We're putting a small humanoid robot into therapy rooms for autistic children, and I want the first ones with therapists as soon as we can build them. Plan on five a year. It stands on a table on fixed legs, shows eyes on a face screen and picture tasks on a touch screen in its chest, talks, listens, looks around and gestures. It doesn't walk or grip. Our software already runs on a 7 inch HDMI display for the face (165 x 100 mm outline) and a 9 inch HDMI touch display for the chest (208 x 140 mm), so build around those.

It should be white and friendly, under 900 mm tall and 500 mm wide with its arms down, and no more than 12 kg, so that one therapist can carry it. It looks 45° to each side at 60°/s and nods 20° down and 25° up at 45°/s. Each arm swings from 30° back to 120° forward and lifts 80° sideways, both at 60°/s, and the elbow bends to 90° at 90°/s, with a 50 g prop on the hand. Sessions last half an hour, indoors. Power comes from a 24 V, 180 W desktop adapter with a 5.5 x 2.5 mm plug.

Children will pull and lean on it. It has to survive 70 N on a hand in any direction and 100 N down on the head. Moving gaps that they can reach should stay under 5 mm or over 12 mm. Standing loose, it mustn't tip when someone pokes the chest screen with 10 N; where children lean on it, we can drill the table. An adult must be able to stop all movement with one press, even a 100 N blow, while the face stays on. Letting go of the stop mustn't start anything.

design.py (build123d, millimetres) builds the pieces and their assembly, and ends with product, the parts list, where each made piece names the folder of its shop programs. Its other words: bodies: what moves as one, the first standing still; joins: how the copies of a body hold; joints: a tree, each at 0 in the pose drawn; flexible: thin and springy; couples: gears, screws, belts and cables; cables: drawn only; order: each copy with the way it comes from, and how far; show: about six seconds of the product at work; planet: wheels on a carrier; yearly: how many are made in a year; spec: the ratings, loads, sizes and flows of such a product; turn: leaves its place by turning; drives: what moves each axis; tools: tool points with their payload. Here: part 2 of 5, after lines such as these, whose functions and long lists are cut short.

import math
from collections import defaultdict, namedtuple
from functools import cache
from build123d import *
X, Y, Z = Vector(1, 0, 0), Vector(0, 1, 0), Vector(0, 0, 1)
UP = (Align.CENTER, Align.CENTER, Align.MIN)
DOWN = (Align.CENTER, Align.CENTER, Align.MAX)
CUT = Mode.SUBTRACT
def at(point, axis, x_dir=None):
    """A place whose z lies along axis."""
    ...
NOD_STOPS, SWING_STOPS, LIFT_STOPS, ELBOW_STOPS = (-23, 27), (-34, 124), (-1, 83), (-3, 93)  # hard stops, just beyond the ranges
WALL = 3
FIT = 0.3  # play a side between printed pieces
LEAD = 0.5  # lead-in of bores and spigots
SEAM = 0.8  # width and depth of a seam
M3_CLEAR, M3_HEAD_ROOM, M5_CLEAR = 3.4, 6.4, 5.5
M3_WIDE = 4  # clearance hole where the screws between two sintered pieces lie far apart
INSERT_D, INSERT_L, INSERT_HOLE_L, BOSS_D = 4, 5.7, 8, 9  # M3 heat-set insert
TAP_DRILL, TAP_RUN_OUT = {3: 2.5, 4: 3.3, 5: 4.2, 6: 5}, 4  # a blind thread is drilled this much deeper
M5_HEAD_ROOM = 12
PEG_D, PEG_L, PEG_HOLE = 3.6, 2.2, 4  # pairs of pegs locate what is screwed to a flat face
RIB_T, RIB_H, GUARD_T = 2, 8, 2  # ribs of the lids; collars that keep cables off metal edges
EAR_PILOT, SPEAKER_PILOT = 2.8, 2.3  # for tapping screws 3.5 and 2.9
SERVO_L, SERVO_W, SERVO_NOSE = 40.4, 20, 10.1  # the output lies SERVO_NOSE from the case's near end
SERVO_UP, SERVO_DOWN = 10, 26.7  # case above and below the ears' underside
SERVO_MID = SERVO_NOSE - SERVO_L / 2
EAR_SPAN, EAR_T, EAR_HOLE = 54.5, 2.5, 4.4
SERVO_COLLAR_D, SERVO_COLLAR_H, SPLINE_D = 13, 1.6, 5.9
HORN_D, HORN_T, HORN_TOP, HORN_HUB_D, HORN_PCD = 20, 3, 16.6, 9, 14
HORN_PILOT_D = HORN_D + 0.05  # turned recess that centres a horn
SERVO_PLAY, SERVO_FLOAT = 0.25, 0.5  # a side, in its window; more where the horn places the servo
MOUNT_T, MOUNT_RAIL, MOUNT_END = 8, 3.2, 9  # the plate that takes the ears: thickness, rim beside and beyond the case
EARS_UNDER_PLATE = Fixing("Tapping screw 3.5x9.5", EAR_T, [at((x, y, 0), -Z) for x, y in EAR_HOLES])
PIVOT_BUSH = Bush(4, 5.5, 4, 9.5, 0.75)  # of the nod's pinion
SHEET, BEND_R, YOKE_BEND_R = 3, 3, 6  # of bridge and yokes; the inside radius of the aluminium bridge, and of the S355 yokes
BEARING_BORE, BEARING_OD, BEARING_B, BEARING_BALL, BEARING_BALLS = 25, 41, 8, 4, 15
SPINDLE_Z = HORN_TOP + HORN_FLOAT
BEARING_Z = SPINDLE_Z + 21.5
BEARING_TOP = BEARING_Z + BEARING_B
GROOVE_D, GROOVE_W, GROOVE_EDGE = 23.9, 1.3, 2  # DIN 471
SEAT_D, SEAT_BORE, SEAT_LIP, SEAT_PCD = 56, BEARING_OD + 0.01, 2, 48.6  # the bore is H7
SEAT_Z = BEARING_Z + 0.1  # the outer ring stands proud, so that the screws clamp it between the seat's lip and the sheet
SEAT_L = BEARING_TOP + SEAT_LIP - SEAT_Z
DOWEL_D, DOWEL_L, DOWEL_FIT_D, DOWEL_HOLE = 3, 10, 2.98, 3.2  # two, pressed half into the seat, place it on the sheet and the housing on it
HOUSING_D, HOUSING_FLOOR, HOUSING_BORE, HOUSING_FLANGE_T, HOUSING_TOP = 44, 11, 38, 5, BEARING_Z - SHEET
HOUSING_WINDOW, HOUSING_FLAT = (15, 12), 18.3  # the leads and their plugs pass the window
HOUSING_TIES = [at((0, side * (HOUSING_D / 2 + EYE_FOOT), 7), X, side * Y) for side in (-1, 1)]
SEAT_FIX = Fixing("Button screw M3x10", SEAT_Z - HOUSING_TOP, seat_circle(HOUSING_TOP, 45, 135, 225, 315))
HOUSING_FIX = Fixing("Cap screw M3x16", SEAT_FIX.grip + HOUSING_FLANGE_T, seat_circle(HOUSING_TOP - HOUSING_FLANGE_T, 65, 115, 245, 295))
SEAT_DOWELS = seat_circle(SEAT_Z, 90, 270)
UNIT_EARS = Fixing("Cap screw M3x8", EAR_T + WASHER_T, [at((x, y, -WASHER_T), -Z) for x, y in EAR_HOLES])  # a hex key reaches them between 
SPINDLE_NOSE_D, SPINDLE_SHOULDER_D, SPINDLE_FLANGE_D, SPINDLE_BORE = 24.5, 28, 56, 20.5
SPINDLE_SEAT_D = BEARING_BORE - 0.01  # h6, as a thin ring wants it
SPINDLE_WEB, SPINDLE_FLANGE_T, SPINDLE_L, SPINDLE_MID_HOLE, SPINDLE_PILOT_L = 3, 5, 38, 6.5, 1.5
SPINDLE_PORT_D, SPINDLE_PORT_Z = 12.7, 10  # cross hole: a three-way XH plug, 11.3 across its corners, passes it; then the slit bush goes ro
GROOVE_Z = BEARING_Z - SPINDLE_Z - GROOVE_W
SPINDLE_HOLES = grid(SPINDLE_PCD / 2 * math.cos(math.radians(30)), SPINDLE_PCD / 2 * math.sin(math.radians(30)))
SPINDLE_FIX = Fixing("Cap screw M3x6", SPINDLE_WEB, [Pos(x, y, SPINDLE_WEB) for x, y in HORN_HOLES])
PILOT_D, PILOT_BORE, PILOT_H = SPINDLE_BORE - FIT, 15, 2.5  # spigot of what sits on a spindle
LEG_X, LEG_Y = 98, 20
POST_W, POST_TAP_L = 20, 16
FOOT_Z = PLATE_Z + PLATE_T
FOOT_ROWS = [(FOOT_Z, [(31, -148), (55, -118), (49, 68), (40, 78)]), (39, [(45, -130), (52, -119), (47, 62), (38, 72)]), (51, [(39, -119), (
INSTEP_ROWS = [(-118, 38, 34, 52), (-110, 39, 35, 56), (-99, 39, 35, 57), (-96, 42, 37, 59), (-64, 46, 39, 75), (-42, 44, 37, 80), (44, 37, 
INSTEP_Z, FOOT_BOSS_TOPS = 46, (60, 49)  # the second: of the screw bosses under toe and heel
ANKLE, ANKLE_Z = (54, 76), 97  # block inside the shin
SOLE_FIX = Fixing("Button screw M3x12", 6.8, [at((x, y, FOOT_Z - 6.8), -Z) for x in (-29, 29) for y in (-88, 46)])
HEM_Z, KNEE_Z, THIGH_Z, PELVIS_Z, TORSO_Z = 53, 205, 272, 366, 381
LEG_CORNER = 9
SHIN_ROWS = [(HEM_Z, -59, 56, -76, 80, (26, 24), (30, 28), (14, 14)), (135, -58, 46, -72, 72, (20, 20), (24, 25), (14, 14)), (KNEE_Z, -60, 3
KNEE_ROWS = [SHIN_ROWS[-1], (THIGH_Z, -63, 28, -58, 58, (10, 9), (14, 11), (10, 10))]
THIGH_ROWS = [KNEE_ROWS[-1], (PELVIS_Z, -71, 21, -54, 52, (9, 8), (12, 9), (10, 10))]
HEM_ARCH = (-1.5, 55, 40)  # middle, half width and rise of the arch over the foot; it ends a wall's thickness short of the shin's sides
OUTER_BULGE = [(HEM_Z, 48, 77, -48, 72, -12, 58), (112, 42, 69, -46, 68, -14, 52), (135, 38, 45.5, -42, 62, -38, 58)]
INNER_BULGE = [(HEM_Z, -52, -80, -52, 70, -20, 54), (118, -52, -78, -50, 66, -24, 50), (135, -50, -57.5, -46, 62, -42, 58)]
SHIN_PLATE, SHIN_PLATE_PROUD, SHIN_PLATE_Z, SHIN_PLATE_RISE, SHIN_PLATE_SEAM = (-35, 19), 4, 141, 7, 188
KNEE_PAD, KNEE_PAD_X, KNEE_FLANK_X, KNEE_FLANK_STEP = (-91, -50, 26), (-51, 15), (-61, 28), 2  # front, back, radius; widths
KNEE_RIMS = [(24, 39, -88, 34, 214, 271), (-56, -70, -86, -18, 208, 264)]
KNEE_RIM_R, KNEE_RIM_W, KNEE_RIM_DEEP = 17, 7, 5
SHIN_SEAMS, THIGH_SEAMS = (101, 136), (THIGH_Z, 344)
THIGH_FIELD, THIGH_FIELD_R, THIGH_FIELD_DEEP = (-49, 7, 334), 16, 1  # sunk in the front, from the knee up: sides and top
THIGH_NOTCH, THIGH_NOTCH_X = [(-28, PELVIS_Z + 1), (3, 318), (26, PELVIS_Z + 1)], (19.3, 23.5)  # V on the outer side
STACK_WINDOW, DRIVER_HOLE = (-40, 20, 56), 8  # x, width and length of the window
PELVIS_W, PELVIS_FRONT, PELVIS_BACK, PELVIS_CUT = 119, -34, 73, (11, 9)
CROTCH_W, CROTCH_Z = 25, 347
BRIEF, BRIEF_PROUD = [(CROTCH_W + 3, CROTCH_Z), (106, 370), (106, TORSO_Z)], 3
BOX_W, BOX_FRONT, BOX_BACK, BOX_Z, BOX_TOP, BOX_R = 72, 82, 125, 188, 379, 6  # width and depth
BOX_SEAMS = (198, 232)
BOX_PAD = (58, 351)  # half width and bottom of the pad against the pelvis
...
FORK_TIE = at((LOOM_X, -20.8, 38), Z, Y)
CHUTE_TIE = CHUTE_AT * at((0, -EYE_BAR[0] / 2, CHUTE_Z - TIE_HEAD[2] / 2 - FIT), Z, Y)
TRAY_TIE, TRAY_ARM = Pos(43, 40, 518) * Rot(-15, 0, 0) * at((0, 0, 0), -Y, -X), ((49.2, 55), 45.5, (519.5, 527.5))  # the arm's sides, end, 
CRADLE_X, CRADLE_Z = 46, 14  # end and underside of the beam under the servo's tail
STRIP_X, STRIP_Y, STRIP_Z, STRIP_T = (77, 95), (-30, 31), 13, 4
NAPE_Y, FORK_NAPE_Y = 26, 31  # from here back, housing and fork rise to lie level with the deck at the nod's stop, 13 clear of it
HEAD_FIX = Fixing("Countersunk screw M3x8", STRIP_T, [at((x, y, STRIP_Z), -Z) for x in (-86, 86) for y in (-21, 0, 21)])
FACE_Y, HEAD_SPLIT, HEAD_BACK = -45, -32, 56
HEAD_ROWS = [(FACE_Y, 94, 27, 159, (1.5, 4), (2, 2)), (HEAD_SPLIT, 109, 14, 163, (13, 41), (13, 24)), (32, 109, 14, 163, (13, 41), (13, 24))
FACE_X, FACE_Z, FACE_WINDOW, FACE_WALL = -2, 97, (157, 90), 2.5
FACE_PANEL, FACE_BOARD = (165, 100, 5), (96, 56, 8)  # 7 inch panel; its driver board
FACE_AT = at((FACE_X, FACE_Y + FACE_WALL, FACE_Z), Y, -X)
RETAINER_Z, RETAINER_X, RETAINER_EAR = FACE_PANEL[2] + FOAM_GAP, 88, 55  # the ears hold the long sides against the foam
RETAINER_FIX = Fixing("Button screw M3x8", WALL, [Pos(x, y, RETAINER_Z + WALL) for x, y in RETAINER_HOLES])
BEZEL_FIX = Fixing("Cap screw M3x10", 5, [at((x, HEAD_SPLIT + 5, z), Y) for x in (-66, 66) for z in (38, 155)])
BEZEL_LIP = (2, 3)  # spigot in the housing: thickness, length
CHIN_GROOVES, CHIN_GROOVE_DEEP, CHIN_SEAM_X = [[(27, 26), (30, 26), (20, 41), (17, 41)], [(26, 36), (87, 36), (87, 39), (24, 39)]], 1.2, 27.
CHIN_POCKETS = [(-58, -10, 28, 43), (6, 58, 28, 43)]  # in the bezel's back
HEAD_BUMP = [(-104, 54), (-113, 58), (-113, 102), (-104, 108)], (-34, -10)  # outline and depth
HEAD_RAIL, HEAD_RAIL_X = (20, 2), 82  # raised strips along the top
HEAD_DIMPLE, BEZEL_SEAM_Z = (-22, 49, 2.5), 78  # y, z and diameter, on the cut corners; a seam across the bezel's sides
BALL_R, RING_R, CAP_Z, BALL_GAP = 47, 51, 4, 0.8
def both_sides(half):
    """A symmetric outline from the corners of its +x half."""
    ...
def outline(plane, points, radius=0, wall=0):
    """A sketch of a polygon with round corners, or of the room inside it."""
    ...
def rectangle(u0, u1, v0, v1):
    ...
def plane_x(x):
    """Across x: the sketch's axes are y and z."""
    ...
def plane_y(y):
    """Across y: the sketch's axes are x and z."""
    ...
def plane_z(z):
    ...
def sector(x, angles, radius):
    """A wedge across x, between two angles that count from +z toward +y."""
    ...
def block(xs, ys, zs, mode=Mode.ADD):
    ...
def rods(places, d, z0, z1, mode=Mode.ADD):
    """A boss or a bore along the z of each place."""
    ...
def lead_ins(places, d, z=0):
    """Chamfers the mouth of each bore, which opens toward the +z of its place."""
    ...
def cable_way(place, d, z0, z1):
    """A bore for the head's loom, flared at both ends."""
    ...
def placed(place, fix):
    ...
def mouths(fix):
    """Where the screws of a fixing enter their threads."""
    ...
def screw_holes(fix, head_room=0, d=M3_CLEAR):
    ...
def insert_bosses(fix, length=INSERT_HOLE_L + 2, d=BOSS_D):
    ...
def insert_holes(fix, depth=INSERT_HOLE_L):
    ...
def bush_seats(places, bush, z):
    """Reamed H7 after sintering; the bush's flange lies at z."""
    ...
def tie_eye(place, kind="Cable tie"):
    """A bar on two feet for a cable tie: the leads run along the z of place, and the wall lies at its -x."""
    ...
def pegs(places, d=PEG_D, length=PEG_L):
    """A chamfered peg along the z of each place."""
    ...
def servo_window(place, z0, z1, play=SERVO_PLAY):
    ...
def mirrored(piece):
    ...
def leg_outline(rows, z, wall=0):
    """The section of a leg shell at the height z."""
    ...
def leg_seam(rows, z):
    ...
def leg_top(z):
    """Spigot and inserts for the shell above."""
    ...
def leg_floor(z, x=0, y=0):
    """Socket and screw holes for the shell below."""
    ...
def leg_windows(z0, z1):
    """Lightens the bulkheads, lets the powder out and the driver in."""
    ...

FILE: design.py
@cache
def make_foot():
    def instep(rows, wall, z):
        return [outline(plane_y(y), both_sides([(low - wall, z), (low - wall, high - 5 - wall / 2), (top - wall / 2, high - wall)])) for y, low, top, high in rows]

    with BuildPart() as foot:
        loft([outline(plane_z(z), both_sides(half)) for z, half in FOOT_ROWS], ruled=True)
        loft(instep(INSTEP_ROWS, 0, INSTEP_Z - 4), ruled=True)
        extrude(outline(plane_z(INSTEP_Z), rectangle(-ANKLE[0] / 2, ANKLE[0] / 2, -ANKLE[1] / 2, ANKLE[1] / 2), 6), ANKLE_Z - INSTEP_Z, Z)
        loft([outline(plane_z(min(z, INSTEP_Z + 1)), both_sides(half), wall=WALL) for z, half in FOOT_ROWS], ruled=True, mode=CUT)
        loft(instep([*INSTEP_ROWS[3:-1], (INSTEP_ROWS[-1][0] - WALL, *INSTEP_ROWS[-1][1:])], WALL, INSTEP_Z - 6), ruled=True, mode=CUT)
        extrude(outline(plane_z(INSTEP_Z - 6), rectangle(-ANKLE[0] / 2, ANKLE[0] / 2, -ANKLE[1] / 2, ANKLE[1] / 2), 6, WALL), ANKLE_Z - WALL - INSTEP_Z + 6, Z, mode=CUT)
        for seat in mouths(SOLE_FIX):
            rods([seat], BOSS_D, 0, FOOT_Z - FOOT_BOSS_TOPS[seat.position.Y > 0])
        insert_holes(SOLE_FIX)
        leg_top(ANKLE_Z)
    return foot.part


@cache
def make_left_shin():
    def bulge(rows, wall=0):
        side = math.copysign(wall, rows[0][2])
        return [outline(plane_z(z - (wall if z > rows[1][0] else 0)), [(x0 - 2 * side, a + 2 * wall), (x1 - side, c + wall), (x1 - side, d - wall), (x0 - 2 * side, b - 2 * wall)], 2.5) for z, x0, x1, a, b, c, d in rows]

    heights = [row[0] for row in SHIN_ROWS]
    with BuildPart() as shin:
        loft([leg_outline(SHIN_ROWS, z) for z in heights], ruled=True)
        with BuildPart():  # raised plate with an arched, bevelled lower edge
            loft([outline(plane_z(z), rectangle(*SHIN_PLATE, y - SHIN_PLATE_PROUD, y + 2), 1.5) for z, _, _, y, *_ in SHIN_ROWS[1:]])
            with BuildSketch(plane_y(SHIN_ROWS[1][3])) as arch:
                with BuildLine():
                    ThreePointArc((SHIN_PLATE[0] - 1, SHIN_PLATE_Z), (sum(SHIN_PLATE) / 2, SHIN_PLATE_Z + SHIN_PLATE_RISE), (SHIN_PLATE[1] + 1, SHIN_PLATE_Z))
                    Polyline((SHIN_PLATE[1] + 1, SHIN_PLATE_Z), (SHIN_PLATE[1] + 1, HEM_Z), (SHIN_PLATE[0] - 1, HEM_Z), (SHIN_PLATE[0] - 1, SHIN_PLATE_Z))
                make_face()
            extrude(arch.sketch, 2 * SHIN_PLATE_PROUD, Z - Y, both=True, mode=CUT)
            add(Pos(0, -SHIN_PLATE_PROUD) * leg_seam(SHIN_ROWS, SHIN_PLATE_SEAM), mode=CUT)
        for z in SHIN_SEAMS:
            add(leg_seam(SHIN_ROWS, z), mode=CUT)
        for rows in (OUTER_BULGE, INNER_BULGE):
            loft(bulge(rows), ruled=True)
        loft([leg_outline(SHIN_ROWS, z, WALL) for z in (*heights[:-1], KNEE_Z - WALL)], ruled=True, mode=CUT)
        for rows in (OUTER_BULGE, INNER_BULGE):
            loft(bulge(rows[:2], WALL + 0.5), ruled=True, mode=CUT)
        extrude(leg_outline(SHIN_ROWS, ANKLE_Z, WALL / 2), WALL, Z)
        with BuildSketch(plane_y(-30)):
            with Locations((HEM_ARCH[0], HEM_Z)):
                Ellipse(*HEM_ARCH[1:])
        extrude(amount=60, mode=CUT)
        leg_floor(ANKLE_Z)
        leg_top(KNEE_Z)
        leg_windows(ANKLE_Z, KNEE_Z)
    return shin.part


@cache
def make_left_knee():
    front, back, radius = KNEE_PAD
    pad = rectangle(front, back + radius, KNEE_Z, THIGH_Z)
    with BuildPart() as knee:
        loft([leg_outline(KNEE_ROWS, z) for z in (KNEE_Z, THIGH_Z)], ruled=True)
        extrude(outline(plane_x(KNEE_PAD_X[0]), pad, radius, 0.5), KNEE_PAD_X[1] - KNEE_PAD_X[0], X)
        extrude(outline(plane_x(KNEE_FLANK_X[0]), pad, radius, KNEE_FLANK_STEP), KNEE_FLANK_X[1] - KNEE_FLANK_X[0], X)
        for root, face, *side in KNEE_RIMS:
            way = math.copysign(1, face)
            loft([outline(plane_x(x), rectangle(*side), KNEE_RIM_R, wall) for x, wall in ((root, 0), (face - 2 * way, 0), (face, 2))], ruled=True)
            field = rectangle(side[0], side[1] + KNEE_RIM_R * 2 * (way < 0), *side[2:])  # the inner rim is open behind
            loft([outline(plane_x(x), field, KNEE_RIM_R, wall) for x, wall in ((face - KNEE_RIM_DEEP * way, KNEE_RIM_W + 3), (face, KNEE_RIM_W))], mode=CUT)
        loft([leg_outline(KNEE_ROWS, z, WALL) for z in (KNEE_Z + WALL, THIGH_Z - WALL)], ruled=True, mode=CUT)
        extrude(outline(plane_x(KNEE_PAD_X[0] + WALL), pad, radius, WALL + 1), KNEE_PAD_X[1] - KNEE_PAD_X[0] - 2 * WALL, X, mode=CUT)
        leg_floor(KNEE_Z)
        leg_top(THIGH_Z)
        leg_windows(KNEE_Z, THIGH_Z)
    return knee.part


@cache
def make_left_thigh():
    with BuildPart() as thigh:
        loft([leg_outline(THIGH_ROWS, z) for z in (THIGH_Z, PELVIS_Z)], ruled=True)
        loft([leg_outline(THIGH_ROWS, z, WALL + 1) for z in (THIGH_Z + WALL, PELVIS_Z - WALL)], ruled=True, mode=CUT)
        with BuildPart(mode=CUT):
            extrude(outline(plane_x(0), THIGH_NOTCH), 40, X)
            extrude(outline(plane_y(-40), [(THIGH_NOTCH_X[0], PELVIS_Z + 1), (THIGH_NOTCH_X[1], THIGH_NOTCH[1][1]), (0, THIGH_NOTCH[1][1]), (0, PELVIS_Z + 1)]), 80, Y, mode=CUT)
        with BuildPart(mode=CUT):
            extrude(outline(plane_y(0), rectangle(*THIGH_FIELD[:2], KNEE_Z, THIGH_FIELD[2]), THIGH_FIELD_R), 70, -Y)
            loft([leg_outline(THIGH_ROWS, z, THIGH_FIELD_DEEP) for z in (THIGH_Z, PELVIS_Z)], ruled=True, mode=CUT)
        for z in THIGH_SEAMS:
            add(leg_seam(THIGH_ROWS, z), mode=CUT)
        leg_floor(THIGH_Z)
        leg_top(PELVIS_Z)
        leg_windows(THIGH_Z, PELVIS_Z)
    return thigh.part


def make_right_shin():
    return mirrored(make_left_shin())


def make_right_knee():
    return mirrored(make_left_knee())


def make_right_thigh():
    return mirrored(make_left_thigh())


# ================================================================ pelvis and power box
def hip_port(z, margin=0):
    x, y, width, depth = HIP_PORT
    with BuildSketch(plane_z(z)) as port:
        with Locations((x, y)):
            SlotOverall(width + 2 * margin, depth + 2 * margin)
    return port.sketch


def box_port(y0, y1):
    z, width, height = BOX_PORT
    extrude(outline(plane_y(y0), rectangle(-width / 2, width / 2, z - height / 2, z + height / 2), 5), y1 - y0, Y, mode=CUT)


def make_pelvis():
    a, b = PELVIS_CUT
    plan = both_sides([(PELVIS_W - a, PELVIS_FRONT), (PELVIS_W, PELVIS_FRONT + b), (PELVIS_W, PELVIS_BACK - b), (PELVIS_W - a, PELVIS_BACK)])
    with BuildPart() as pelvis:
        extrude(outline(plane_z(PELVIS_Z), plan, LEG_CORNER), TORSO_Z - PELVIS_Z, Z)
        block((-CROTCH_W, CROTCH_W), (PELVIS_FRONT - 1, PELVIS_BACK), (CROTCH_Z, PELVIS_Z))
        extrude(outline(plane_y(PELVIS_FRONT - BRIEF_PROUD - 1), both_sides(BRIEF)), BRIEF_PROUD, Y)
        block((-BRIEF[-1][0], BRIEF[-1][0]), (PELVIS_FRONT - 1, PELVIS_FRONT + 1), (BRIEF[1][1], TORSO_Z))
        extrude(outline(plane_z(PELVIS_Z + WALL), plan, LEG_CORNER, WALL), TORSO_Z - PELVIS_Z, Z, mode=CUT)
        block((WALL - CROTCH_W, CROTCH_W - WALL), (PELVIS_FRONT + WALL, PELVIS_BACK - WALL), (CROTCH_Z + WALL, TORSO_Z), CUT)
        block((-SEAM / 2, SEAM / 2), (PELVIS_FRONT - BRIEF_PROUD - 1, PELVIS_FRONT - BRIEF_PROUD - 1 + SEAM), (CROTCH_Z, TORSO_Z), CUT)
        insert_bosses(HIP_FIX, TORSO_Z - PELVIS_Z - 1)
        insert_bosses(BOX_FIX)
        insert_holes(HIP_FIX)
        insert_holes(BOX_FIX)
        rods(BOX_PEGS, PEG_D + 2 * FIT, 0, WALL, CUT)
        for side in (-1, 1):
            leg_floor(PELVIS_Z, side * LEG_X, LEG_Y)
        box_port(PELVIS_BACK - WALL, PELVIS_BACK)
    return pelvis.part


def box_outline(y, wall=0):
    return outline(plane_y(y), rectangle(-BOX_W, BOX_W, BOX_Z, BOX_TOP), BOX_R, wall)


def make_power_box():
    supplies = [placed(place, board_fix(holes)) for _, place, holes in SUPPLIES]
    with BuildPart() as box:
        extrude(box_outline(BOX_FRONT), BOX_BACK - BOX_FRONT, Y)
        block((-BOX_PAD[0], BOX_PAD[0]), (PELVIS_BACK, BOX_FRONT), (BOX_PAD[1], BOX_TOP))
        extrude(box_outline(BOX_FRONT + WALL, WALL), BOX_BACK - BOX_FRONT, Y, mode=CUT)
        for z in BOX_SEAMS:
            block((-BOX_W, BOX_W), (BOX_FRONT, BOX_FRONT + SEAM), (z, z + SEAM), CUT)
        insert_bosses(LID_FIX, BOX_BACK - BOX_FRONT - 1, BOSS_D + 1)
        insert_holes(LID_FIX)
        for fix in supplies:
            insert_bosses(fix, STANDOFF + 1, BOSS_D - 1)
            insert_holes(fix, STANDOFF + 1)
        screw_holes(BOX_FIX, head_room=WALL)
        pegs(BOX_PEGS)
        rods([STOP_AT], STOP_D + 0.2, 0, -WALL, CUT)
        rods([START_AT], START_D + 0.2, 0, -WALL, CUT)
        box_port(PELVIS_BACK, BOX_FRONT + WALL)
        with BuildSketch(plane_z(BOX_Z)):  # air comes in from below
            with Locations((0, (BOX_FRONT + BOX_BACK) / 2)):
                with GridLocations(BOX_VENTS[1], 0, BOX_VENTS[0], 1):
                    SlotOverall(BOX_VENTS[2], LID_VENTS[3], rotation=90)
        extrude(amount=WALL, mode=CUT)
    return box.part


def make_box_lid():
    x, heights, length, width = LID_VENTS
    with BuildPart() as lid:
        extrude(box_outline(BOX_BACK), WALL, Y)
        chamfer(lid.edges().group_by(Axis.Y)[-1], 1)
        half, ribs = BOX_W - WALL - FIT, (BOX_BACK - RIB_H, BOX_BACK)
        for side in (-1, 1):  # ribs stiffen it and locate it between the box's walls
            block((side * half, side * (half - RIB_T)), ribs, (BOX_Z + LID_RIB_END, BOX_TOP - LID_RIB_END))
        for z in LID_RIBS:
            block((-half, half), ribs, (z, z + RIB_T))
        block((LID_RIB_END - BOX_W, BOX_W - LID_RIB_END), ribs, (BOX_TOP - WALL - FIT - WALL, BOX_TOP - WALL - FIT))  # bears the box's top under a blow on the stop button
        screw_holes(LID_FIX, d=M3_WIDE)
        add(tie_eye(LID_TIE))
        with BuildSketch(Plane(INLET_AT)):  # two flats keep the socket from turning
            Circle(INLET_NECK / 2 + FIT / 2)
            Rectangle(2 * INLET_NECK, INLET_FLATS + FIT, mode=Mode.INTERSECT)
        extrude(amount=-WALL, mode=CUT)
        rods([ROCKER_AT], ROCKER_D, 0, -WALL, CUT)
        rods([ROCKER_AT], ROCKER_D + 6, -ROCKER_PANEL, -WALL, CUT)
        with BuildSketch(plane_y(BOX_BACK + WALL)):
            with Locations(*((x, z) for z in heights)):
                SlotOverall(length, width)
        extrude(amount=WALL, mode=CUT)
    return lid.part


# ================================================================ torso
def make_torso():
    inner, split = TORSO_W - WALL, TORSO_BACK - WALL
    with BuildPart() as torso:
        block((-TORSO_W, TORSO_W), (TORSO_FRONT, split), (TORSO_Z, TORSO_TOP))
        fillet(torso.edges().filter_by(Axis.Z).group_by(Axis.Y)[0], TORSO_R)
        block((-inner, inner), (TORSO_FRONT + WALL, split), (HIP_Z, TORSO_TOP), CUT)
        with BuildPart():  # chest bulge, whose face slopes out from the deck's seam
            loft([outline(plane_y(y), rectangle(-w, w, z, TORSO_TOP + 60), r) for y, (w, z, r) in ((TORSO_FRONT, BULGE_ROOT), (TORSO_FRONT - BULGE_DEEP, BULGE_FACE))])
            y, z = BULGE_CREASE
            wedge = [(TORSO_FRONT, TORSO_TOP), (TORSO_FRONT - 0.6, TORSO_TOP), (2 * y - TORSO_FRONT, 2 * z - TORSO_TOP), (TORSO_FRONT, 2 * z - TORSO_TOP)]
            extrude(outline(plane_x(-TORSO_W), wedge), 2 * TORSO_W, X, mode=Mode.INTERSECT)
        with BuildSketch(plane_x(-TORSO_W)):  # the shoulder spindles drop into these slots
            with Locations((AXIS_Y, TORSO_TOP)):
                SlotCenterToCenter(2 * (TORSO_TOP - SHOULDER_Z), SHOULDER_SLOT, rotation=90)
        extrude(amount=2 * TORSO_W, mode=CUT)
        with Locations(CHEST_AT * Pos(0, 0, CHEST_T)):
            Box(*CHEST_PORT, FOAM_GAP + WALL, align=UP, mode=CUT)
        screw_holes(FRAME_FIX, d=M3_WIDE)
        rods(FRAME_PEGS, PEG_D + 2 * FIT, 0, WALL, CUT)
        for seat in mouths(COVER_FIX):
            with Locations(seat):
                Box(BOSS_D + 1, BOSS_D + 1, INSERT_HOLE_L + 2, align=DOWN)
        insert_holes(COVER_FIX)
        y, z, length, height = SIDE_VENT
        for side in (-1, 1):
            block((side * (TORSO_W - SEAM), side * TORSO_W), (TORSO_FRONT, split), (SIDE_SEAM_Z, SIDE_SEAM_Z + SEAM), CUT)
            ledge = [(side * TORSO_W, SIDE_SEAM_Z), (side * (TORSO_W + SIDE_LEDGE[0]), SIDE_SEAM_Z), (side * TORSO_W, SIDE_SEAM_Z - SIDE_LEDGE[1])]
            extrude(outline(plane_y(split), ledge), split - TORSO_FRONT - TORSO_R, -Y)
            block((side * (TORSO_W - 1.5), side * TORSO_W), (y - length / 2, y + length / 2), (z - height / 2, z + height / 2), CUT)
        with BuildSketch(plane_x(-TORSO_W)):  # the fan draws its air through these
            with Locations((y, z + 2)):
                with GridLocations(SIDE_VENT_SLOTS[1], 0, SIDE_VENT_SLOTS[0], 1):
                    SlotOverall(*SIDE_VENT_SLOTS[2:])
        extrude(amount=2 * TORSO_W, mode=CUT)
        rods([at((TORSO_W, y, z), X) for y, z in SIDE_HOLES], SIDE_HOLE_D, 0, -WALL, CUT)
        for side in (-1, 1):
            half = POST_W / 2 + FIT
            block((side * LEG_X - half, side * LEG_X + half), (LEG_Y - half, LEG_Y + half), (TORSO_Z, HIP_Z), CUT)
        rods(PILLAR_FOOT_FIX.seats, M5_HEAD_ROOM, 0, WALL, CUT)
        screw_holes(HIP_FIX)
        rods(mouths(TRAY_FIX), M3_HEAD_ROOM, -HIP_T, -WALL - HIP_T, CUT)  # for the screws' tips
        extrude(hip_port(HIP_Z, GUARD_T), HIP_T + 1, Z)
        extrude(hip_port(TORSO_Z), WALL + HIP_T + 1, Z, mode=CUT)
    return torso.part


def make_chest_frame():
    x0, x1, z0, z1 = WINDOW
    rim = FRAME_RIM
    edge = [(-TORSO_W, TORSO_Z), (TORSO_W, TORSO_Z), (TORSO_W, FRAME_TOP), (FRAME_LEDGE_X, FRAME_TOP), (FRAME_LEDGE_X - 3, z1 + rim), (x0 - rim, z1 + rim), (x0 - rim, FRAME_TAB_Z), (-TORSO_W, FRAME_TAB_Z)]
    with BuildPart() as frame:
        extrude(outline(plane_y(FRAME_FRONT), edge), TORSO_FRONT - FRAME_FRONT, Y)
        chamfer(frame.edges().group_by(Axis.Y)[0], 1)
        extrude(outline(plane_y(FRAME_FRONT), rectangle(*WINDOW), FRAME_EDGE), FRAME_LIP, Y, mode=CUT)
        with Locations(CHEST_AT):
            Box(CHEST_GLASS[0] + 2 * FIT, CHEST_GLASS[1] + 2 * FIT, TORSO_FRONT - FRAME_FRONT, align=UP, mode=CUT)
        for z in STILE_SEAMS:
            block((x1 + 1, TORSO_W), (FRAME_FRONT, FRAME_FRONT + SEAM), (z, z + SEAM), CUT)
            block((TORSO_W - SEAM, TORSO_W), (FRAME_FRONT, TORSO_FRONT), (z, z + SEAM), CUT)
        block((x1, x1 + SEAM), (FRAME_FRONT, FRAME_FRONT + SEAM), (TORSO_Z, z0 - 1), CUT)
        block((-TORSO_W, x0 - 1), (FRAME_FRONT, FRAME_FRONT + SEAM), (TAB_SEAM_Z, TAB_SEAM_Z + SEAM), CUT)
        for xs, top, r in (((-TORSO_W, x0 - rim), FRAME_TAB_Z, TAB_BLEND), ((FRAME_LEDGE_X - 3, TORSO_W), FRAME_TOP, LEDGE_BLEND)):
            with BuildPart(mode=CUT):  # tab and ledge are rounded on top
                block(xs, (FRAME_FRONT, FRAME_FRONT + r), (top - r, top))
                rods([at((0, FRAME_FRONT + r, top - r), X)], 2 * r, *xs, CUT)
        block((WALL - TORSO_W, x0 - 6), (FRAME_FRONT + WALL, TORSO_FRONT), (z0 + 2, FRAME_TAB_Z - 22), CUT)  # the tab is hollow
        for xs in FRAME_POCKETS:
            block(xs, (FRAME_FRONT + WALL, TORSO_FRONT), (HIP_Z, z0 - 5), CUT)
        insert_holes(FRAME_FIX)
        pegs(FRAME_PEGS)
    return frame.part


def foam_flat(width, height):
    with BuildSketch() as flat:
        RectangleRounded(width - 1, height - 1, 2)
        RectangleRounded(width - 1 - 2 * FOAM_W, height - 1 - 2 * FOAM_W, 2, mode=CUT)
    return flat.sketch


def make_chest_foam():
    with BuildPart() as foam:
        extrude(foam_flat(*CHEST_GLASS), FOAM_T)
    return foam.part


def make_face_foam():
    with BuildPart() as foam:
        extrude(foam_flat(*FACE_PANEL[:2]), FOAM_T)
    return foam.part


def make_back_cover():
    split = TORSO_BACK - WALL
    with BuildPart() as cover:
        block((-TORSO_W, TORSO_W), (split, TORSO_BACK), (TORSO_Z, TORSO_TOP))
        chamfer(cover.edges().group_by(Axis.Y)[-1].filter_by(Axis.Z), 2)
        half, ribs = TORSO_W - WALL - FIT - RIB_T / 2, (split - RIB_H, split)
        for x in (-half, *COVER_RIBS[0], half):  # ribs stiffen it and locate it between the torso's walls
            block((x - RIB_T / 2, x + RIB_T / 2), ribs, COVER_RIBS[1])
        for z in COVER_RIBS[1]:
            block((-half, half), ribs, (z - RIB_T / 2, z + RIB_T / 2))
        for place, width, bore in ((FAN_AT, FAN_W, FAN_BORE), *((place, SPEAKER_W, SPEAKER_CONE) for place in SPEAKERS_AT)):
            with Locations(place):
                Box(width + 2, width + 2, SEAT_H, align=DOWN)
            rods([place], bore, 0, -SEAT_H, CUT)
            with BuildSketch(Plane(place)):  # grille
                with GridLocations(0, GRILLE[1], 1, GRILLE[0]):
                    Rectangle(bore, GRILLE[2])
                Circle(bore / 2 - 0.5, mode=Mode.INTERSECT)
            extrude(amount=-SEAT_H - WALL, mode=CUT)
        insert_holes(placed(FAN_AT, FAN_FIX), SEAT_H + 1)
        for place in SPEAKERS_AT:
            rods(mouths(placed(place, SPEAKER_FIX)), SPEAKER_PILOT, 0, -SEAT_H - 2, CUT)
        screw_holes(COVER_FIX, d=M3_WIDE)
        add(tie_eye(COVER_TIE))
    return cover.part

def make_deck():
    half, front, back, high = DECK_COLLAR
    with BuildPart() as deck:
        loft([outline(plane_z(z), both_sides(corners)) for z, corners in DECK_ROWS], ruled=True)
        loft([outline(plane_z(DECK_TOP + h), both_sides([(half - 24, front), (half, back - 12), (half, back)]), wall=h) for h in (0, high)])
        with BuildPart(mode=CUT):
            loft([outline(plane_z(z), both_sides(corners), wall=WALL + 0.7) for z, corners in DECK_ROWS], ruled=True)
            block((WALL - TORSO_W, TORSO_W - WALL), (TORSO_FRONT, TORSO_BACK), (DECK_Z, DECK_TOP - WALL - DECK_DISH[2]), Mode.INTERSECT)
        shoulders = [at((side * TORSO_W, AXIS_Y, SHOULDER_Z), side * X) for side in (-1, 1)]
        rods(shoulders, 2 * RING_R + 4, 0.2, 20, CUT)
        rods(shoulders, SHOULDER_SLOT + 1, -10, 20, CUT)
        rods([Pos(0, AXIS_Y)], 2 * COLLAR_CLEAR_R, DECK_TOP, DECK_TOP + high, CUT)
        with BuildSketch(plane_z(DECK_TOP - DECK_DISH[2])):
            with Locations((0, AXIS_Y)):
                SlotOverall(*DECK_DISH[:2])
        extrude(amount=high + DECK_DISH[2], mode=CUT)
        rods(mouths(DECK_FIX), BOSS_D + 2, 0, DECK_TOP - WALL - BRIDGE_Z - SHEET)
        screw_holes(DECK_FIX, head_room=DECK_TOP - BRIDGE_Z)
        rods([Pos(0, AXIS_Y) * Rot(0, 0, side * TURN_STOP_ANGLE) * Pos(0, TURN_STOP_R) for side in (-1, 1)], TURN_STOP_W, NECK_Z, DECK_TOP - WALL)
        rods([MIC_AT], MIC_D + 4, -1, -WALL - MIC_H)
        rods([MIC_AT], MIC_D + 0.1, -WALL, -WALL - MIC_H, CUT)
        rods([Pos(0, AXIS_Y)], DECK_BORE, BRIDGE_Z, DECK_TOP + high, CUT)
        with BuildSketch(Plane(MIC_AT).offset(1)):
            for offset, length in MIC_SLOTS:
                with Locations((0, offset)):
                    SlotOverall(length, 1.2)
        extrude(amount=-1.5 - WALL, mode=CUT)
    return deck.part


# ================================================================ frame
def hip_plate_flat():
    half, front, back = HIP_OUTLINE
    with BuildSketch() as flat:
        add(outline(Plane.XY, rectangle(-half, half, front, back), 8))
        with Locations(*PILLARS, (-LEG_X, LEG_Y), (LEG_X, LEG_Y)):
            Circle(M5_CLEAR / 2, mode=CUT)
        with Locations(*((seat.position.X, seat.position.Y) for seat in HIP_FIX.seats)):
            Circle(M3_CLEAR / 2, mode=CUT)
        with Locations(*((peg.position.X, peg.position.Y) for peg in TRAY_PEGS)):
            Circle(PEG_HOLE / 2, mode=CUT)
        add(hip_port(0, GUARD_T + FIT), mode=CUT)
        with Locations((0, HIP_WINDOWS[0])):
            SlotOverall(*HIP_WINDOWS[1:], mode=CUT)
    return flat.sketch


def make_hip_plate():
    with BuildPart() as plate:
        extrude(hip_plate_flat(), HIP_T, Z)
        rods([Pos(seat.position.X, seat.position.Y) for seat in TRAY_FIX.seats], 3, 0, HIP_T, CUT)  # M3
    return plate.part


def tapped_rod(d, length, thread, tap_l, edge):
    ends = [at((0, 0, 0), -Z), Pos(0, 0, length)]
    with BuildPart() as rod:
        Cylinder(d / 2, length, align=UP)
        chamfer(rod.edges().filter_by(GeomType.CIRCLE), edge)
        rods(ends, thread, 0, -tap_l, CUT)
        rods(ends, TAP_DRILL[thread], -tap_l, -tap_l - TAP_RUN_OUT, CUT)
    return rod.part


@cache
def make_pillar():
    return tapped_rod(PILLAR_D, PILLAR_L, 5, PILLAR_TAP_L, LEAD)


def make_strut():
    return tapped_rod(STRUT_D, STRUT_L, 5, STRUT_TAP_L, LEAD)


def bridge_top_flat():
    """The level part of the bridge, up to its bends, about the neck axis."""
    front, back, end = BRIDGE_HALF[:2], BRIDGE_HALF[2:], BRIDGE_X - BEND_R
    with BuildSketch() as flat:
        add(outline(Plane.XY, both_sides([*front, (end, -BRIDGE_CHEEK), (end, BRIDGE_CHEEK), *back]) + BRIDGE_NOTCH))
        fillet([v for v in flat.vertices() if abs(v.X) < end - 1], 5)
        Circle(HOUSING_BORE / 2, mode=CUT)  # its edge clamps the bearing's outer ring
        with Locations((EARTH_AT.position.X, EARTH_AT.position.Y - AXIS_Y)):
            Circle(M3_CLEAR / 2, mode=CUT)
        with Locations(*((x, y - AXIS_Y) for x, y in PILLARS)):
            Circle(M5_CLEAR / 2, mode=CUT)
        with BuildLine() as sweep:  # the neck post's chute swings here
            CenterArc((0, 0), CHUTE_R, CHUTE_ANGLE - CHUTE_SWEEP, 2 * CHUTE_SWEEP)
        SlotArc(sweep.edges()[0], CHUTE_D, mode=CUT)
    return flat.sketch


def bridge_cheek_flat():
    """One cheek, up to its bend, about the shoulder axis; y is up."""
    with BuildSketch() as flat:
        add(outline(Plane.XY, rectangle(-BRIDGE_CHEEK, BRIDGE_CHEEK, -BRIDGE_CHEEK, BRIDGE_Z - BEND_R - SHOULDER_Z)))
        fillet(flat.vertices().group_by(Axis.Y)[0], 8)
        Circle(HOUSING_BORE / 2, mode=CUT)
    return flat.sketch


def sheet_bend(place, width, radius):
    """A quarter bend about the z of place, from its x to its y."""
    with BuildSketch(Plane(place)) as arc:
        Circle(radius + SHEET)
        Circle(radius, mode=CUT)
        Rectangle(2 * (radius + SHEET), 2 * (radius + SHEET), align=Align.MIN, mode=Mode.INTERSECT)
    extrude(arc.sketch, width / 2, both=True)


def bridge_holes():
    """What is drilled after bending, from outside: place and diameter, for the three turning units and the strut."""
    own = Pos(0, -AXIS_Y, -BRIDGE_Z)
    pattern = [*((seat, M3_CLEAR) for seat in SEAT_FIX.seats + HOUSING_FIX.seats), *((dowel, DOWEL_HOLE) for dowel in SEAT_DOWELS)]
    units = [(own * unit * Pos(place.position.X, place.position.Y, BEARING_Z), d) for unit in (TURN_SERVO_AT, *SWING_SERVO_AT.values()) for place, d in pattern]
    return units + [(own * seat, M5_CLEAR) for seat in STRUT_FIX.seats]


def make_bridge():
    with BuildPart() as bridge:
        extrude(bridge_top_flat(), SHEET, Z)
        for side in (-1, 1):
            sheet_bend(at((side * (BRIDGE_X - BEND_R), 0, -BEND_R), -side * Y, side * X), 2 * BRIDGE_CHEEK, BEND_R)
            extrude(at((side * BRIDGE_X, 0, SHOULDER_Z - BRIDGE_Z), side * X, side * Y) * bridge_cheek_flat(), SHEET, side * X)
        rods([Pos(seat.position.X, seat.position.Y - AXIS_Y) for seat in DECK_FIX.seats], 3, 0, SHEET, CUT)  # M3
        for place, d in bridge_holes():
            rods([place], d, 0, -SHEET - 0.5, CUT)
    return bridge.part


def tray_fixings():
    return [placed(BOARD_AT, board_fix(BOARD_HOLES)), placed(COMPUTER_AT, board_fix(COMPUTER_HOLES, "Cap screw M2.5x6")), placed(AMPLIFIER_AT, board_fix(AMPLIFIER_HOLES, "Cap screw M2.5x6"))]


def make_tray():
    foot, (front, back) = HIP_Z + HIP_T, TRAY_FOOT
    with BuildPart() as tray:
        block((-TRAY_W, TRAY_W), (TRAY_Y, TRAY_Y + WALL), (foot, TRAY_TOP))
        fillet(tray.edges().filter_by(Axis.Y).group_by(Axis.Z)[-1], 6)
        block((-TRAY_W - TRAY_EAR, TRAY_W + TRAY_EAR), TRAY_FOOT, (foot, foot + WALL))
        for x in (-TRAY_W, -WALL / 2, TRAY_W - WALL):
            extrude(outline(plane_x(x), [(TRAY_Y, foot), (front, foot), (front, foot + WALL), (TRAY_Y - 2, TRAY_TOP - 10), (TRAY_Y, TRAY_TOP - 10)]), WALL, X)
        for x in (-TRAY_W, TRAY_W - WALL):
            extrude(outline(plane_x(x), [(TRAY_Y + WALL, foot + WALL), (back, foot + WALL), (TRAY_Y + WALL, foot + TRAY_GUSSET)]), WALL, X)
        for fix in tray_fixings():
            insert_bosses(fix, STANDOFF + 1, 6.4 if "M2.5" in fix.screw else 7.4)
            insert_holes(fix, STANDOFF + 1)
        sides, end, heights = TRAY_ARM
        block(sides, (TRAY_Y, end), heights)
        add(tie_eye(TRAY_TIE, "Loom tie"))
        for window in TRAY_WINDOWS:
            extrude(outline(plane_y(TRAY_Y), rectangle(*window), 6), WALL, Y, mode=CUT)
        screw_holes(TRAY_FIX)
        pegs(TRAY_PEGS)
    return tray.part


def make_servo_board():
    with BuildPart() as board:
        with BuildSketch():
            RectangleRounded(*BOARD, BOARD_R)
            with Locations(*BOARD_HOLES):
                Circle(BOARD_HOLE_D / 2, mode=CUT)
        extrude(amount=PCB_T)
    return board.part


# ================================================================ turning unit
@cache
def make_bearing_housing():
    flange = HOUSING_TOP - HOUSING_FLANGE_T
    with BuildPart() as housing:
        rods([Pos()], SEAT_D, flange, HOUSING_TOP)
        chamfer(housing.edges().group_by(Axis.Z)[-1], LEAD)
        rods([Pos()], HOUSING_D, EAR_T, flange)
        with BuildSketch(plane_z(EAR_T)):  # tail for the servo's far ear
            with Locations((SERVO_MID, 0)):
                RectangleRounded(SERVO_L + 2 * MOUNT_END, SERVO_W + 4 * MOUNT_RAIL, MOUNT_RAIL)
        extrude(amount=HOUSING_FLOOR - EAR_T)
        block((HOUSING_FLAT, HOUSING_D), (-HOUSING_D, HOUSING_D), (EAR_T, HOUSING_FLOOR - 2), CUT)  # passes the strut on its way in
        rods([Pos()], HOUSING_BORE, HOUSING_FLOOR, HOUSING_TOP, CUT)
        servo_window(Pos(), 0, HOUSING_FLOOR, SERVO_FLOAT)
        with Locations((SERVO_MID / 2, 0, HOUSING_FLOOR)):  # room for the gear cover
            Box(SERVO_L / 2, SERVO_COLLAR_D + 1, 2, align=UP, mode=CUT)
        with BuildSketch(plane_y(SEAT_D / 2)):
            with Locations((0, flange - 1 - HOUSING_WINDOW[1] / 2)):
                RectangleRounded(*HOUSING_WINDOW, 3)
        extrude(amount=SEAT_D, mode=CUT)
        insert_holes(UNIT_EARS, HOUSING_FLOOR - EAR_T)
        screw_holes(HOUSING_FIX, head_room=flange)
        rods(SEAT_FIX.seats, M3_HEAD_ROOM, 0, 2.2, CUT)
        rods(SEAT_DOWELS, DOWEL_HOLE + 0.1, 0, SEAT_Z - flange, CUT)
        for place in HOUSING_TIES:
            add(tie_eye(place))
    return housing.part


def seat_bore():
    """Radius and height of the seat's bore, from its mouth at z = 0 to its lip."""
    r, deep = SEAT_BORE / 2, BEARING_TOP - SEAT_Z
    return [(r + LEAD, 0), (r, LEAD), (r, deep), (HOUSING_BORE / 2, deep), (HOUSING_BORE / 2, SEAT_L)]


def seat_holes():
    """The mouths of the seat's threads and of its dowel holes."""
    return [[Pos(0, 0, -SEAT_Z) * place for place in places] for places in (mouths(SEAT_FIX) + mouths(HOUSING_FIX), SEAT_DOWELS)]


@cache
def make_bearing_seat():
    threads, dowels = seat_holes()
    with BuildPart() as seat:
        revolve(outline(Plane.XZ, [*seat_bore(), (SEAT_D / 2, SEAT_L), (SEAT_D / 2, LEAD), (SEAT_D / 2 - LEAD, 0)]), Axis.Z)
        rods(threads, 3, 0, -SEAT_L, CUT)  # M3
        rods(dowels, DOWEL_FIT_D, 0, -SEAT_L, CUT)  # reamed
    return seat.part


def spindle_profile():
    """Radius and height of the spindle's outside, from the nose to the flange, before the circlip's groove."""
    seat, shoulder, flange = GROOVE_Z - GROOVE_EDGE, BEARING_TOP - SPINDLE_Z, SPINDLE_L - SPINDLE_FLANGE_T
    nose_r, seat_r, shoulder_r, flange_r = SPINDLE_NOSE_D / 2, SPINDLE_SEAT_D / 2, SPINDLE_SHOULDER_D / 2, SPINDLE_FLANGE_D / 2
    return [(nose_r - LEAD, -SPINDLE_PILOT_L), (nose_r, LEAD - SPINDLE_PILOT_L), (nose_r, seat - 1), (seat_r, seat), (seat_r, shoulder), (shoulder_r, shoulder),
            (shoulder_r, flange), (flange_r - LEAD, flange), (flange_r, flange + LEAD), (flange_r, SPINDLE_L)]


@cache
def make_spindle():
    bore = SPINDLE_BORE / 2
    with BuildPart() as spindle:
        inside = [(bore + LEAD, SPINDLE_L), (bore, SPINDLE_L - LEAD), (bore, SPINDLE_WEB), (SPINDLE_MID_HOLE / 2, SPINDLE_WEB), (SPINDLE_MID_HOLE / 2, 0),
                  (HORN_PILOT_D / 2, 0), (HORN_PILOT_D / 2, LEAD - SPINDLE_PILOT_L), (HORN_PILOT_D / 2 + LEAD, -SPINDLE_PILOT_L)]
        revolve(outline(Plane.XZ, spindle_profile() + inside), Axis.Z)
        revolve(outline(Plane.XZ, rectangle(GROOVE_D / 2, BEARING_BORE, GROOVE_Z, GROOVE_Z + GROOVE_W)), Axis.Z, mode=CUT)
        screw_holes(SPINDLE_FIX)
        rods([Pos(x, y, SPINDLE_L) for x, y in SPINDLE_HOLES], 3, 0, -SPINDLE_FLANGE_T, CUT)  # M3
        rods([at((0, 0, SPINDLE_PORT_Z), Y)], SPINDLE_PORT_D, 0, SPINDLE_NOSE_D, CUT)
    return spindle.part


# ================================================================ neck and head
def make_neck_post():
    foot = NECK_Z - NOD_Z
    with BuildPart() as post:
        rods([Pos()], TURNTABLE_D, foot, foot + TURNTABLE_T)
        chamfer(post.edges().group_by(Axis.Z)[-1], 1.5)
        for x0, x1 in (WIDE_LUG, NARROW_LUG):
            with BuildPart() as lug:
                with BuildSketch(plane_x(x0)):
                    Circle(LUG_R)
                    Rectangle(2 * LUG_R, -foot - 2, align=(Align.CENTER, Align.MAX))
                extrude(amount=x1 - x0)
                fillet(lug.edges().filter_by(Plane.YZ).filter_by(lambda e: e.center().Z > foot + 3), 1.5)
        rods([at((0, 0, 0), X)], 2 * LUG_R + 2, WIDE_LUG[1] + 1, NARROW_LUG[0], CUT)  # room for the gear
        rods([at((0, 0, 0), X)], GEAR_BOSS_D, GEAR_X, NARROW_LUG[0])
        with BuildPart(mode=CUT):  # pocket for the fork's tooth
            extrude(sector(TOOTH_X[0] - 0.5, [a + stop for a, stop in zip(TOOTH_ANGLES, NOD_STOPS)], 2 * LUG_R), TOOTH_X[1] - TOOTH_X[0] + 1, X)
            rods([at((0, 0, 0), X)], 2 * TOOTH_R - 1, *WIDE_LUG, CUT)
        block((-TURN_STOP_W / 2, TURN_STOP_W / 2), (TURNTABLE_D / 2 - 1, TURN_STOP_R), (foot, foot + TURN_STOP_H))
        pegs([at((0, 0, foot), -Z)], PILOT_D, PILOT_H)  # centres it in the spindle
        with BuildPart():  # the loom's chute, between the bearing's seat and the deck's bore
            rods([CHUTE_AT], CHUTE_D, CHUTE_Z, foot + TURNTABLE_T - 2)
            rods([Pos()], DECK_BORE - 2 * CHUTE_PLAY, CHUTE_Z, 0, Mode.INTERSECT)
            rods([Pos()], SEAT_D + 2 * CHUTE_PLAY, CHUTE_Z, 0, CUT)
        cable_way(CHUTE_AT, CHUTE_BORE, CHUTE_Z - CABLE_FLARE, foot + TURNTABLE_T)
        with Locations(CHUTE_AT * Pos(0, 0, CHUTE_Z)):
            Box(CHUTE_D, CHUTE_SLIT, -CHUTE_Z, align=(Align.MIN, Align.CENTER, Align.MIN), mode=CUT)
        add(tie_eye(CHUTE_TIE, "Loom tie"))
        screw_holes(NECK_FIX, head_room=TURNTABLE_T)
        screw_holes(GEAR_FIX, head_room=5)
        rods(AXLE_ENDS, AXLE_HOLE, 0, NARROW_LUG[1], CUT)
        lead_ins(AXLE_ENDS, AXLE_HOLE, NARROW_LUG[1])
    return post.part


def make_nod_axle():
    return tapped_rod(AXLE_D, AXLE_L, 4, AXLE_TAP_L, FIT)


def gear_blank():
    """Involute teeth at 20 degrees, one of them on +x."""
    pitch = GEAR_MODULE * GEAR_TEETH / 2
    base, tip, root = pitch * math.cos(math.radians(20)), pitch + GEAR_MODULE, pitch - 1.25 * GEAR_MODULE

    def involute(r):
        angle = math.acos(min(base / r, 1))
        return math.tan(angle) - angle

    def flank(tooth, side, r):
        angle = 2 * math.pi * tooth / GEAR_TEETH + side * ((math.pi * GEAR_MODULE / 2 - GEAR_BACKLASH) / (2 * pitch) + involute(pitch) - involute(r))
        return r * math.cos(angle), r * math.sin(angle)

    with BuildSketch() as blank:
        with BuildLine():
            for k in range(GEAR_TEETH):
                for side in (-1, 1):
                    Line(flank(k, side, root), flank(k, side, base))
                    ThreePointArc(*(flank(k, side, r) for r in (base, pitch, tip)))
                Line(flank(k, -1, tip), flank(k, 1, tip))
                Line(flank(k, 1, root), flank(k + 1, -1, root))
        make_face()
    return blank.sketch


def make_nod_gear():
    with BuildPart() as gear:
        extrude(gear_blank(), GEAR_W, Z)
        rods([Pos()], GEAR_BORE, 0, GEAR_W, CUT)
        rods([Pos(x, y) for x, y in GEAR_HOLES], 3, 0, GEAR_W, CUT)  # M3
    return gear.part


def make_nod_pinion():
    """The horn's face lies at z = 0."""
    face = PINION_W - PINION_PILOT_L
    with BuildPart() as pinion:
        extrude(Pos(0, 0, -PINION_PILOT_L) * gear_blank(), PINION_W, Z)
        pegs([Pos(0, 0, face)], JOURNAL_D, JOURNAL_L)
        rods([Pos()], HORN_PILOT_D, -PINION_PILOT_L, 0, CUT)
        lead_ins([at((0, 0, 0), -Z)], HORN_PILOT_D, PINION_PILOT_L)
        screw_holes(PINION_FIX)
    return pinion.part


def nape(y, mode=CUT):
    """Bevels the head's underside from y back."""
    rise = HEAD_BACK * math.tan(math.radians(NOD_STOPS[1]))
    extrude(outline(plane_x(0), [(y, STRIP_Z), (y + HEAD_BACK, STRIP_Z), (y + HEAD_BACK, STRIP_Z + rise)]), HEAD_ROWS[1][1], X, both=True, mode=mode)


def make_neck_fork():
    (inner, outer), axis, (rib_t, rib_top) = CHEEK_X, at((0, 0, 0), X), WING_RIB
    before, behind = (FORK_Z * math.tan(math.radians(angle)) for angle in HOOD_ANGLES)
    journal_x, pinion_x = JOURNAL_END.position.X, GEAR_X - PINION_W - 0.5
    servo_end = NOD_SERVO_AT.position.X + SERVO_DOWN + JOURNAL_L + 1
    with BuildPart() as fork:
        with BuildSketch(plane_x(-outer)):
            Circle(CHEEK_R)
            add(outline(Plane.XY, [(-CHEEK_R, 0), (CHEEK_R, 0), (CHEEK_R + 6, FORK_Z), (FORK_Y[1], FORK_Z), (FORK_Y[1], FORK_TOP), (STRIP_Y[0], FORK_TOP), (STRIP_Y[0], FORK_Z + 1), (FORK_Y[0], FORK_Z + 1)]))
        extrude(amount=2 * outer)
        extrude(outline(plane_y(-50), rectangle(-inner, inner, -30, FORK_Z), FORK_FILLET), 100, Y, mode=CUT)
        extrude(outline(plane_x(-inner), [(0, 0), (behind, FORK_Z), (-before, FORK_Z)]), 2 * inner, X)
        block((-outer, CRADLE_X), (WING_RIB_Y, FORK_Y[1]), (CRADLE_Z, FORK_TOP + 2))
        rods([axis], 2 * LUG_R + 2, -inner, inner, CUT)
        with BuildPart():  # the nod's stop
            extrude(sector(TOOTH_X[0], TOOTH_ANGLES, FORK_Z + 2), TOOTH_X[1] - TOOTH_X[0], X)
            rods([axis], 2 * TOOTH_R, *TOOTH_X, CUT)
        block((-outer, outer), (STRIP_Y[0], STRIP_Y[0] + rib_t), (FORK_TOP - 1, rib_top))
        block((-outer, GEAR_X), (WING_RIB_Y, WING_RIB_Y + rib_t), (FORK_TOP - 1, rib_top))
        for side in (-1, 1):
            rods([at((0, 0, 0), side * X)], CHEEK_BOSS[0], outer, CHEEK_BOSS[1])
            wing = [(outer, FORK_TOP), (outer, FORK_TOP - WING_T), (STRIP_X[0], STRIP_Z), (STRIP_X[0], STRIP_Z + WING_T)]
            extrude(outline(plane_y(STRIP_Y[0]), [(side * x, z) for x, z in wing]), STRIP_Y[1] - STRIP_Y[0], Y)
            extrude(outline(plane_z(STRIP_Z), rectangle(side * (STRIP_X[0] - 2), side * STRIP_X[1], *STRIP_Y), 2), STRIP_T, Z)
            roof = [(outer - WALL, FORK_TOP - 1), (outer - WALL, VAULT_Z + WALL), (VAULT_X + 2, VAULT_Z + WALL), (STRIP_X[0], STRIP_Z + 5), (STRIP_X[0], STRIP_Z + 1)]
            hollow = [(outer, STRIP_Z), (outer, VAULT_Z), (VAULT_X, VAULT_Z), (STRIP_X[0], STRIP_Z)]
            extrude(outline(plane_y(STRIP_Y[0]), [(side * x, z) for x, z in roof]), WING_RIB_Y + rib_t - STRIP_Y[0], Y)
            extrude(outline(plane_y(STRIP_Y[0] + rib_t), [(side * x, z) for x, z in hollow]), WING_RIB_Y - rib_t - STRIP_Y[0], Y, mode=CUT)
        block((outer, servo_end), (STRIP_Y[0] + rib_t, WING_RIB_Y), (FORK_TOP, VAULT_Z + WALL), CUT)  # servo and cables fill the left one's top
        block((outer, FORK_CABLE[0]), (STRIP_Y[0], FORK_CABLE[1]), (FORK_TOP - WING_T, FORK_TOP))
        rods([Pos(*FORK_CABLE)], FORK_CABLE_D + 2 * WALL, FORK_TOP - WING_T, FORK_TOP)
        cable_way(Pos(*FORK_CABLE), FORK_CABLE_D, FORK_TOP - WING_T, FORK_TOP)
        extrude(outline(plane_x(outer), BOSS_GAP), CHEEK_BOSS[1] - outer, X, mode=CUT)
        with Locations(NOD_SERVO_AT * Pos(SERVO_MID, 0, EAR_T)):  # the ears lie on its far side, where the driver passes the pinion
            Box(SERVO_L + 2 * MOUNT_END, SERVO_W + 2 * SERVO_FLOAT, NOD_MOUNT_T, align=UP)
        for place in (NOD_SERVO_AT, Pos(0, 0, SERVO_W / 2) * NOD_SERVO_AT):  # it drops in from above, and slides the journal into its bush
            servo_window(place, -SERVO_DOWN - JOURNAL_L - 1, HORN_TOP, SERVO_FLOAT)
            with Locations(place * Pos(SERVO_MID, 0, EAR_T)):
                Box(EAR_SPAN + 2, SERVO_W + 2 * SERVO_FLOAT, SERVO_DOWN, align=DOWN, mode=CUT)
        front_ears = [seat for seat in placed(NOD_SERVO_AT, EARS_UNDER_PLATE).seats if seat.position.Y < 0]
        rods([*front_ears, NOD_SERVO_AT * at((0, 0, 0), -Z)], DRIVER_HOLE - 1, 0, STRIP_X[0], CUT)  # driver and reamer pass the left wing
        rods(mouths(placed(NOD_SERVO_AT, EARS_UNDER_PLATE)), EAR_PILOT, 0, -NOD_MOUNT_T, CUT)
        rods([Pos(0, 0, GEAR_CENTRES) * axis], 2 * LUG_R + 2, pinion_x, GEAR_X + JOURNAL_L + 0.3, CUT)  # room for the pinion
        with BuildSketch(plane_x(journal_x)):  # post for its journal
            with Locations((0, GEAR_CENTRES)):
                Circle(JOURNAL_POST_R)
            add(outline(Plane.XY, both_sides([(2 * JOURNAL_POST_R, FORK_TOP), (JOURNAL_POST_R, GEAR_CENTRES)])))
        extrude(amount=pinion_x - journal_x)
        rods([JOURNAL_END], PIVOT_BUSH.outside, 0, journal_x - pinion_x, CUT)  # H7
        lead_ins([JOURNAL_END], PIVOT_BUSH.outside)
        rods(AXLE_ENDS, AXLE_BUSH.flange + 1, AXLE_BUSH_X, CHEEK_BOSS[1], CUT)
        bush_seats(AXLE_ENDS, AXLE_BUSH, AXLE_BUSH_X)
        screw_holes(HEAD_FIX, d=M3_WIDE)
        add(tie_eye(FORK_TIE, "Loom tie"))
        nape(FORK_NAPE_Y)
        with BuildPart(mode=CUT):  # the wings' ends follow the housing's bevel
            block((CRADLE_X, STRIP_X[1]), (NAPE_Y, STRIP_Y[1]), (STRIP_Z, FORK_TOP))
            block((-CRADLE_X, -STRIP_X[1]), (NAPE_Y, STRIP_Y[1]), (STRIP_Z, FORK_TOP))
            nape(NAPE_Y, Mode.INTERSECT)
    return fork.part


def head_outline(row, wall=0, dy=0):
    y, half, z0, z1, (a, b), (c, d) = row
    return outline(plane_y(y + dy), both_sides([(half - a, z0), (half, z0 + b), (half, z1 - d), (half - c, z1)]), wall=wall)


def head_trim(y0, y1):
    """The bump on the right side and the two strips on top, between y0 and y1."""
    points, (front, back) = HEAD_BUMP
    extrude(outline(plane_y(max(y0, front)), points), min(y1, back) - max(y0, front), Y)
    top = HEAD_ROWS[1][3]
    for x in (-HEAD_RAIL_X, HEAD_RAIL_X):
        rail = [(x - HEAD_RAIL[0] / 2 - 4, top - 2), (x + HEAD_RAIL[0] / 2 + 4, top - 2), (x + HEAD_RAIL[0] / 2, top + HEAD_RAIL[1]), (x - HEAD_RAIL[0] / 2, top + HEAD_RAIL[1])]
        extrude(outline(plane_y(max(y0, HEAD_SPLIT - 4)), rail), min(y1, HEAD_ROWS[2][0]) - max(y0, HEAD_SPLIT - 4), Y)


def make_face_bezel():
    with BuildPart() as bezel:
        loft([head_outline(row) for row in HEAD_ROWS[:2]], ruled=True)
        head_trim(FACE_Y, HEAD_SPLIT)
        with Locations(FACE_AT):
            Box(*FACE_WINDOW, FACE_WALL, align=DOWN, mode=CUT)
            Box(FACE_PANEL[0] + 2 * FIT, FACE_PANEL[1] + 2 * FIT, HEAD_SPLIT - FACE_Y, align=UP, mode=CUT)
        extrude(FACE_AT * Pos(0, 0, RETAINER_Z) * retainer_outline(-FIT), WALL, Y, mode=CUT)
        with BuildPart():
            extrude(head_outline(HEAD_ROWS[1], WALL + FIT), BEZEL_LIP[1], Y)
            extrude(head_outline(HEAD_ROWS[1], WALL + FIT + BEZEL_LIP[0]), BEZEL_LIP[1], Y, mode=CUT)
            rods(mouths(BEZEL_FIX), BOSS_D + 2 + 2 * FIT, 0, BEZEL_LIP[1], CUT)
            block((-STRIP_X[1], STRIP_X[1]), (HEAD_SPLIT, 0), (0, FORK_TOP + WALL), CUT)
        with BuildPart(mode=CUT):
            block((FACE_WINDOW[0] / 2 + 18, HEAD_ROWS[1][1]), (FACE_Y, HEAD_SPLIT), (BEZEL_SEAM_Z, BEZEL_SEAM_Z + SEAM))
            block((CHIN_SEAM_X, CHIN_SEAM_X + SEAM), (FACE_Y, HEAD_SPLIT), (0, BEZEL_SEAM_Z))
            loft([head_outline(row, SEAM) for row in HEAD_ROWS[:2]], ruled=True, mode=CUT)
        for groove in CHIN_GROOVES:
            extrude(outline(plane_y(FACE_Y), groove), CHIN_GROOVE_DEEP, Y, mode=CUT)
        for pocket in CHIN_POCKETS:
            extrude(outline(plane_y(HEAD_SPLIT), rectangle(*pocket), 3), HEAD_SPLIT - FACE_Y - FACE_WALL - CHIN_GROOVE_DEEP, -Y, mode=CUT)
        insert_holes(placed(FACE_AT, RETAINER_FIX), 6.5)
        insert_holes(BEZEL_FIX, 6.5)
    return bezel.part


def retainer_outline(wall=0):
    width, height = RETAINER_X + 5, FACE_PANEL[1] / 2 + 1
    with BuildSketch() as sketch:
        add(outline(Plane.XY, rectangle(-width, width, -height, height), 4, wall))
        SlotCenterToCenter(2 * RETAINER_EAR, BOSS_D - 2 * wall, rotation=90)
    return sketch.sketch

def make_face_retainer():
    width, height = (side / 2 - FOAM_W - 2 for side in FACE_PANEL[:2])
    window = rectangle(-width, width, -height, height)
    with BuildPart() as retainer:
        extrude(retainer_outline(), WALL, Z)
        extrude(outline(Plane.XY, window, 6, -RIB_T), RIB_H, Z)  # a rib round the window
        extrude(outline(Plane.XY, window, 6), RIB_H, Z, mode=CUT)
        screw_holes(placed(Pos(0, 0, -RETAINER_Z), RETAINER_FIX), d=M3_WIDE)
    return retainer.part
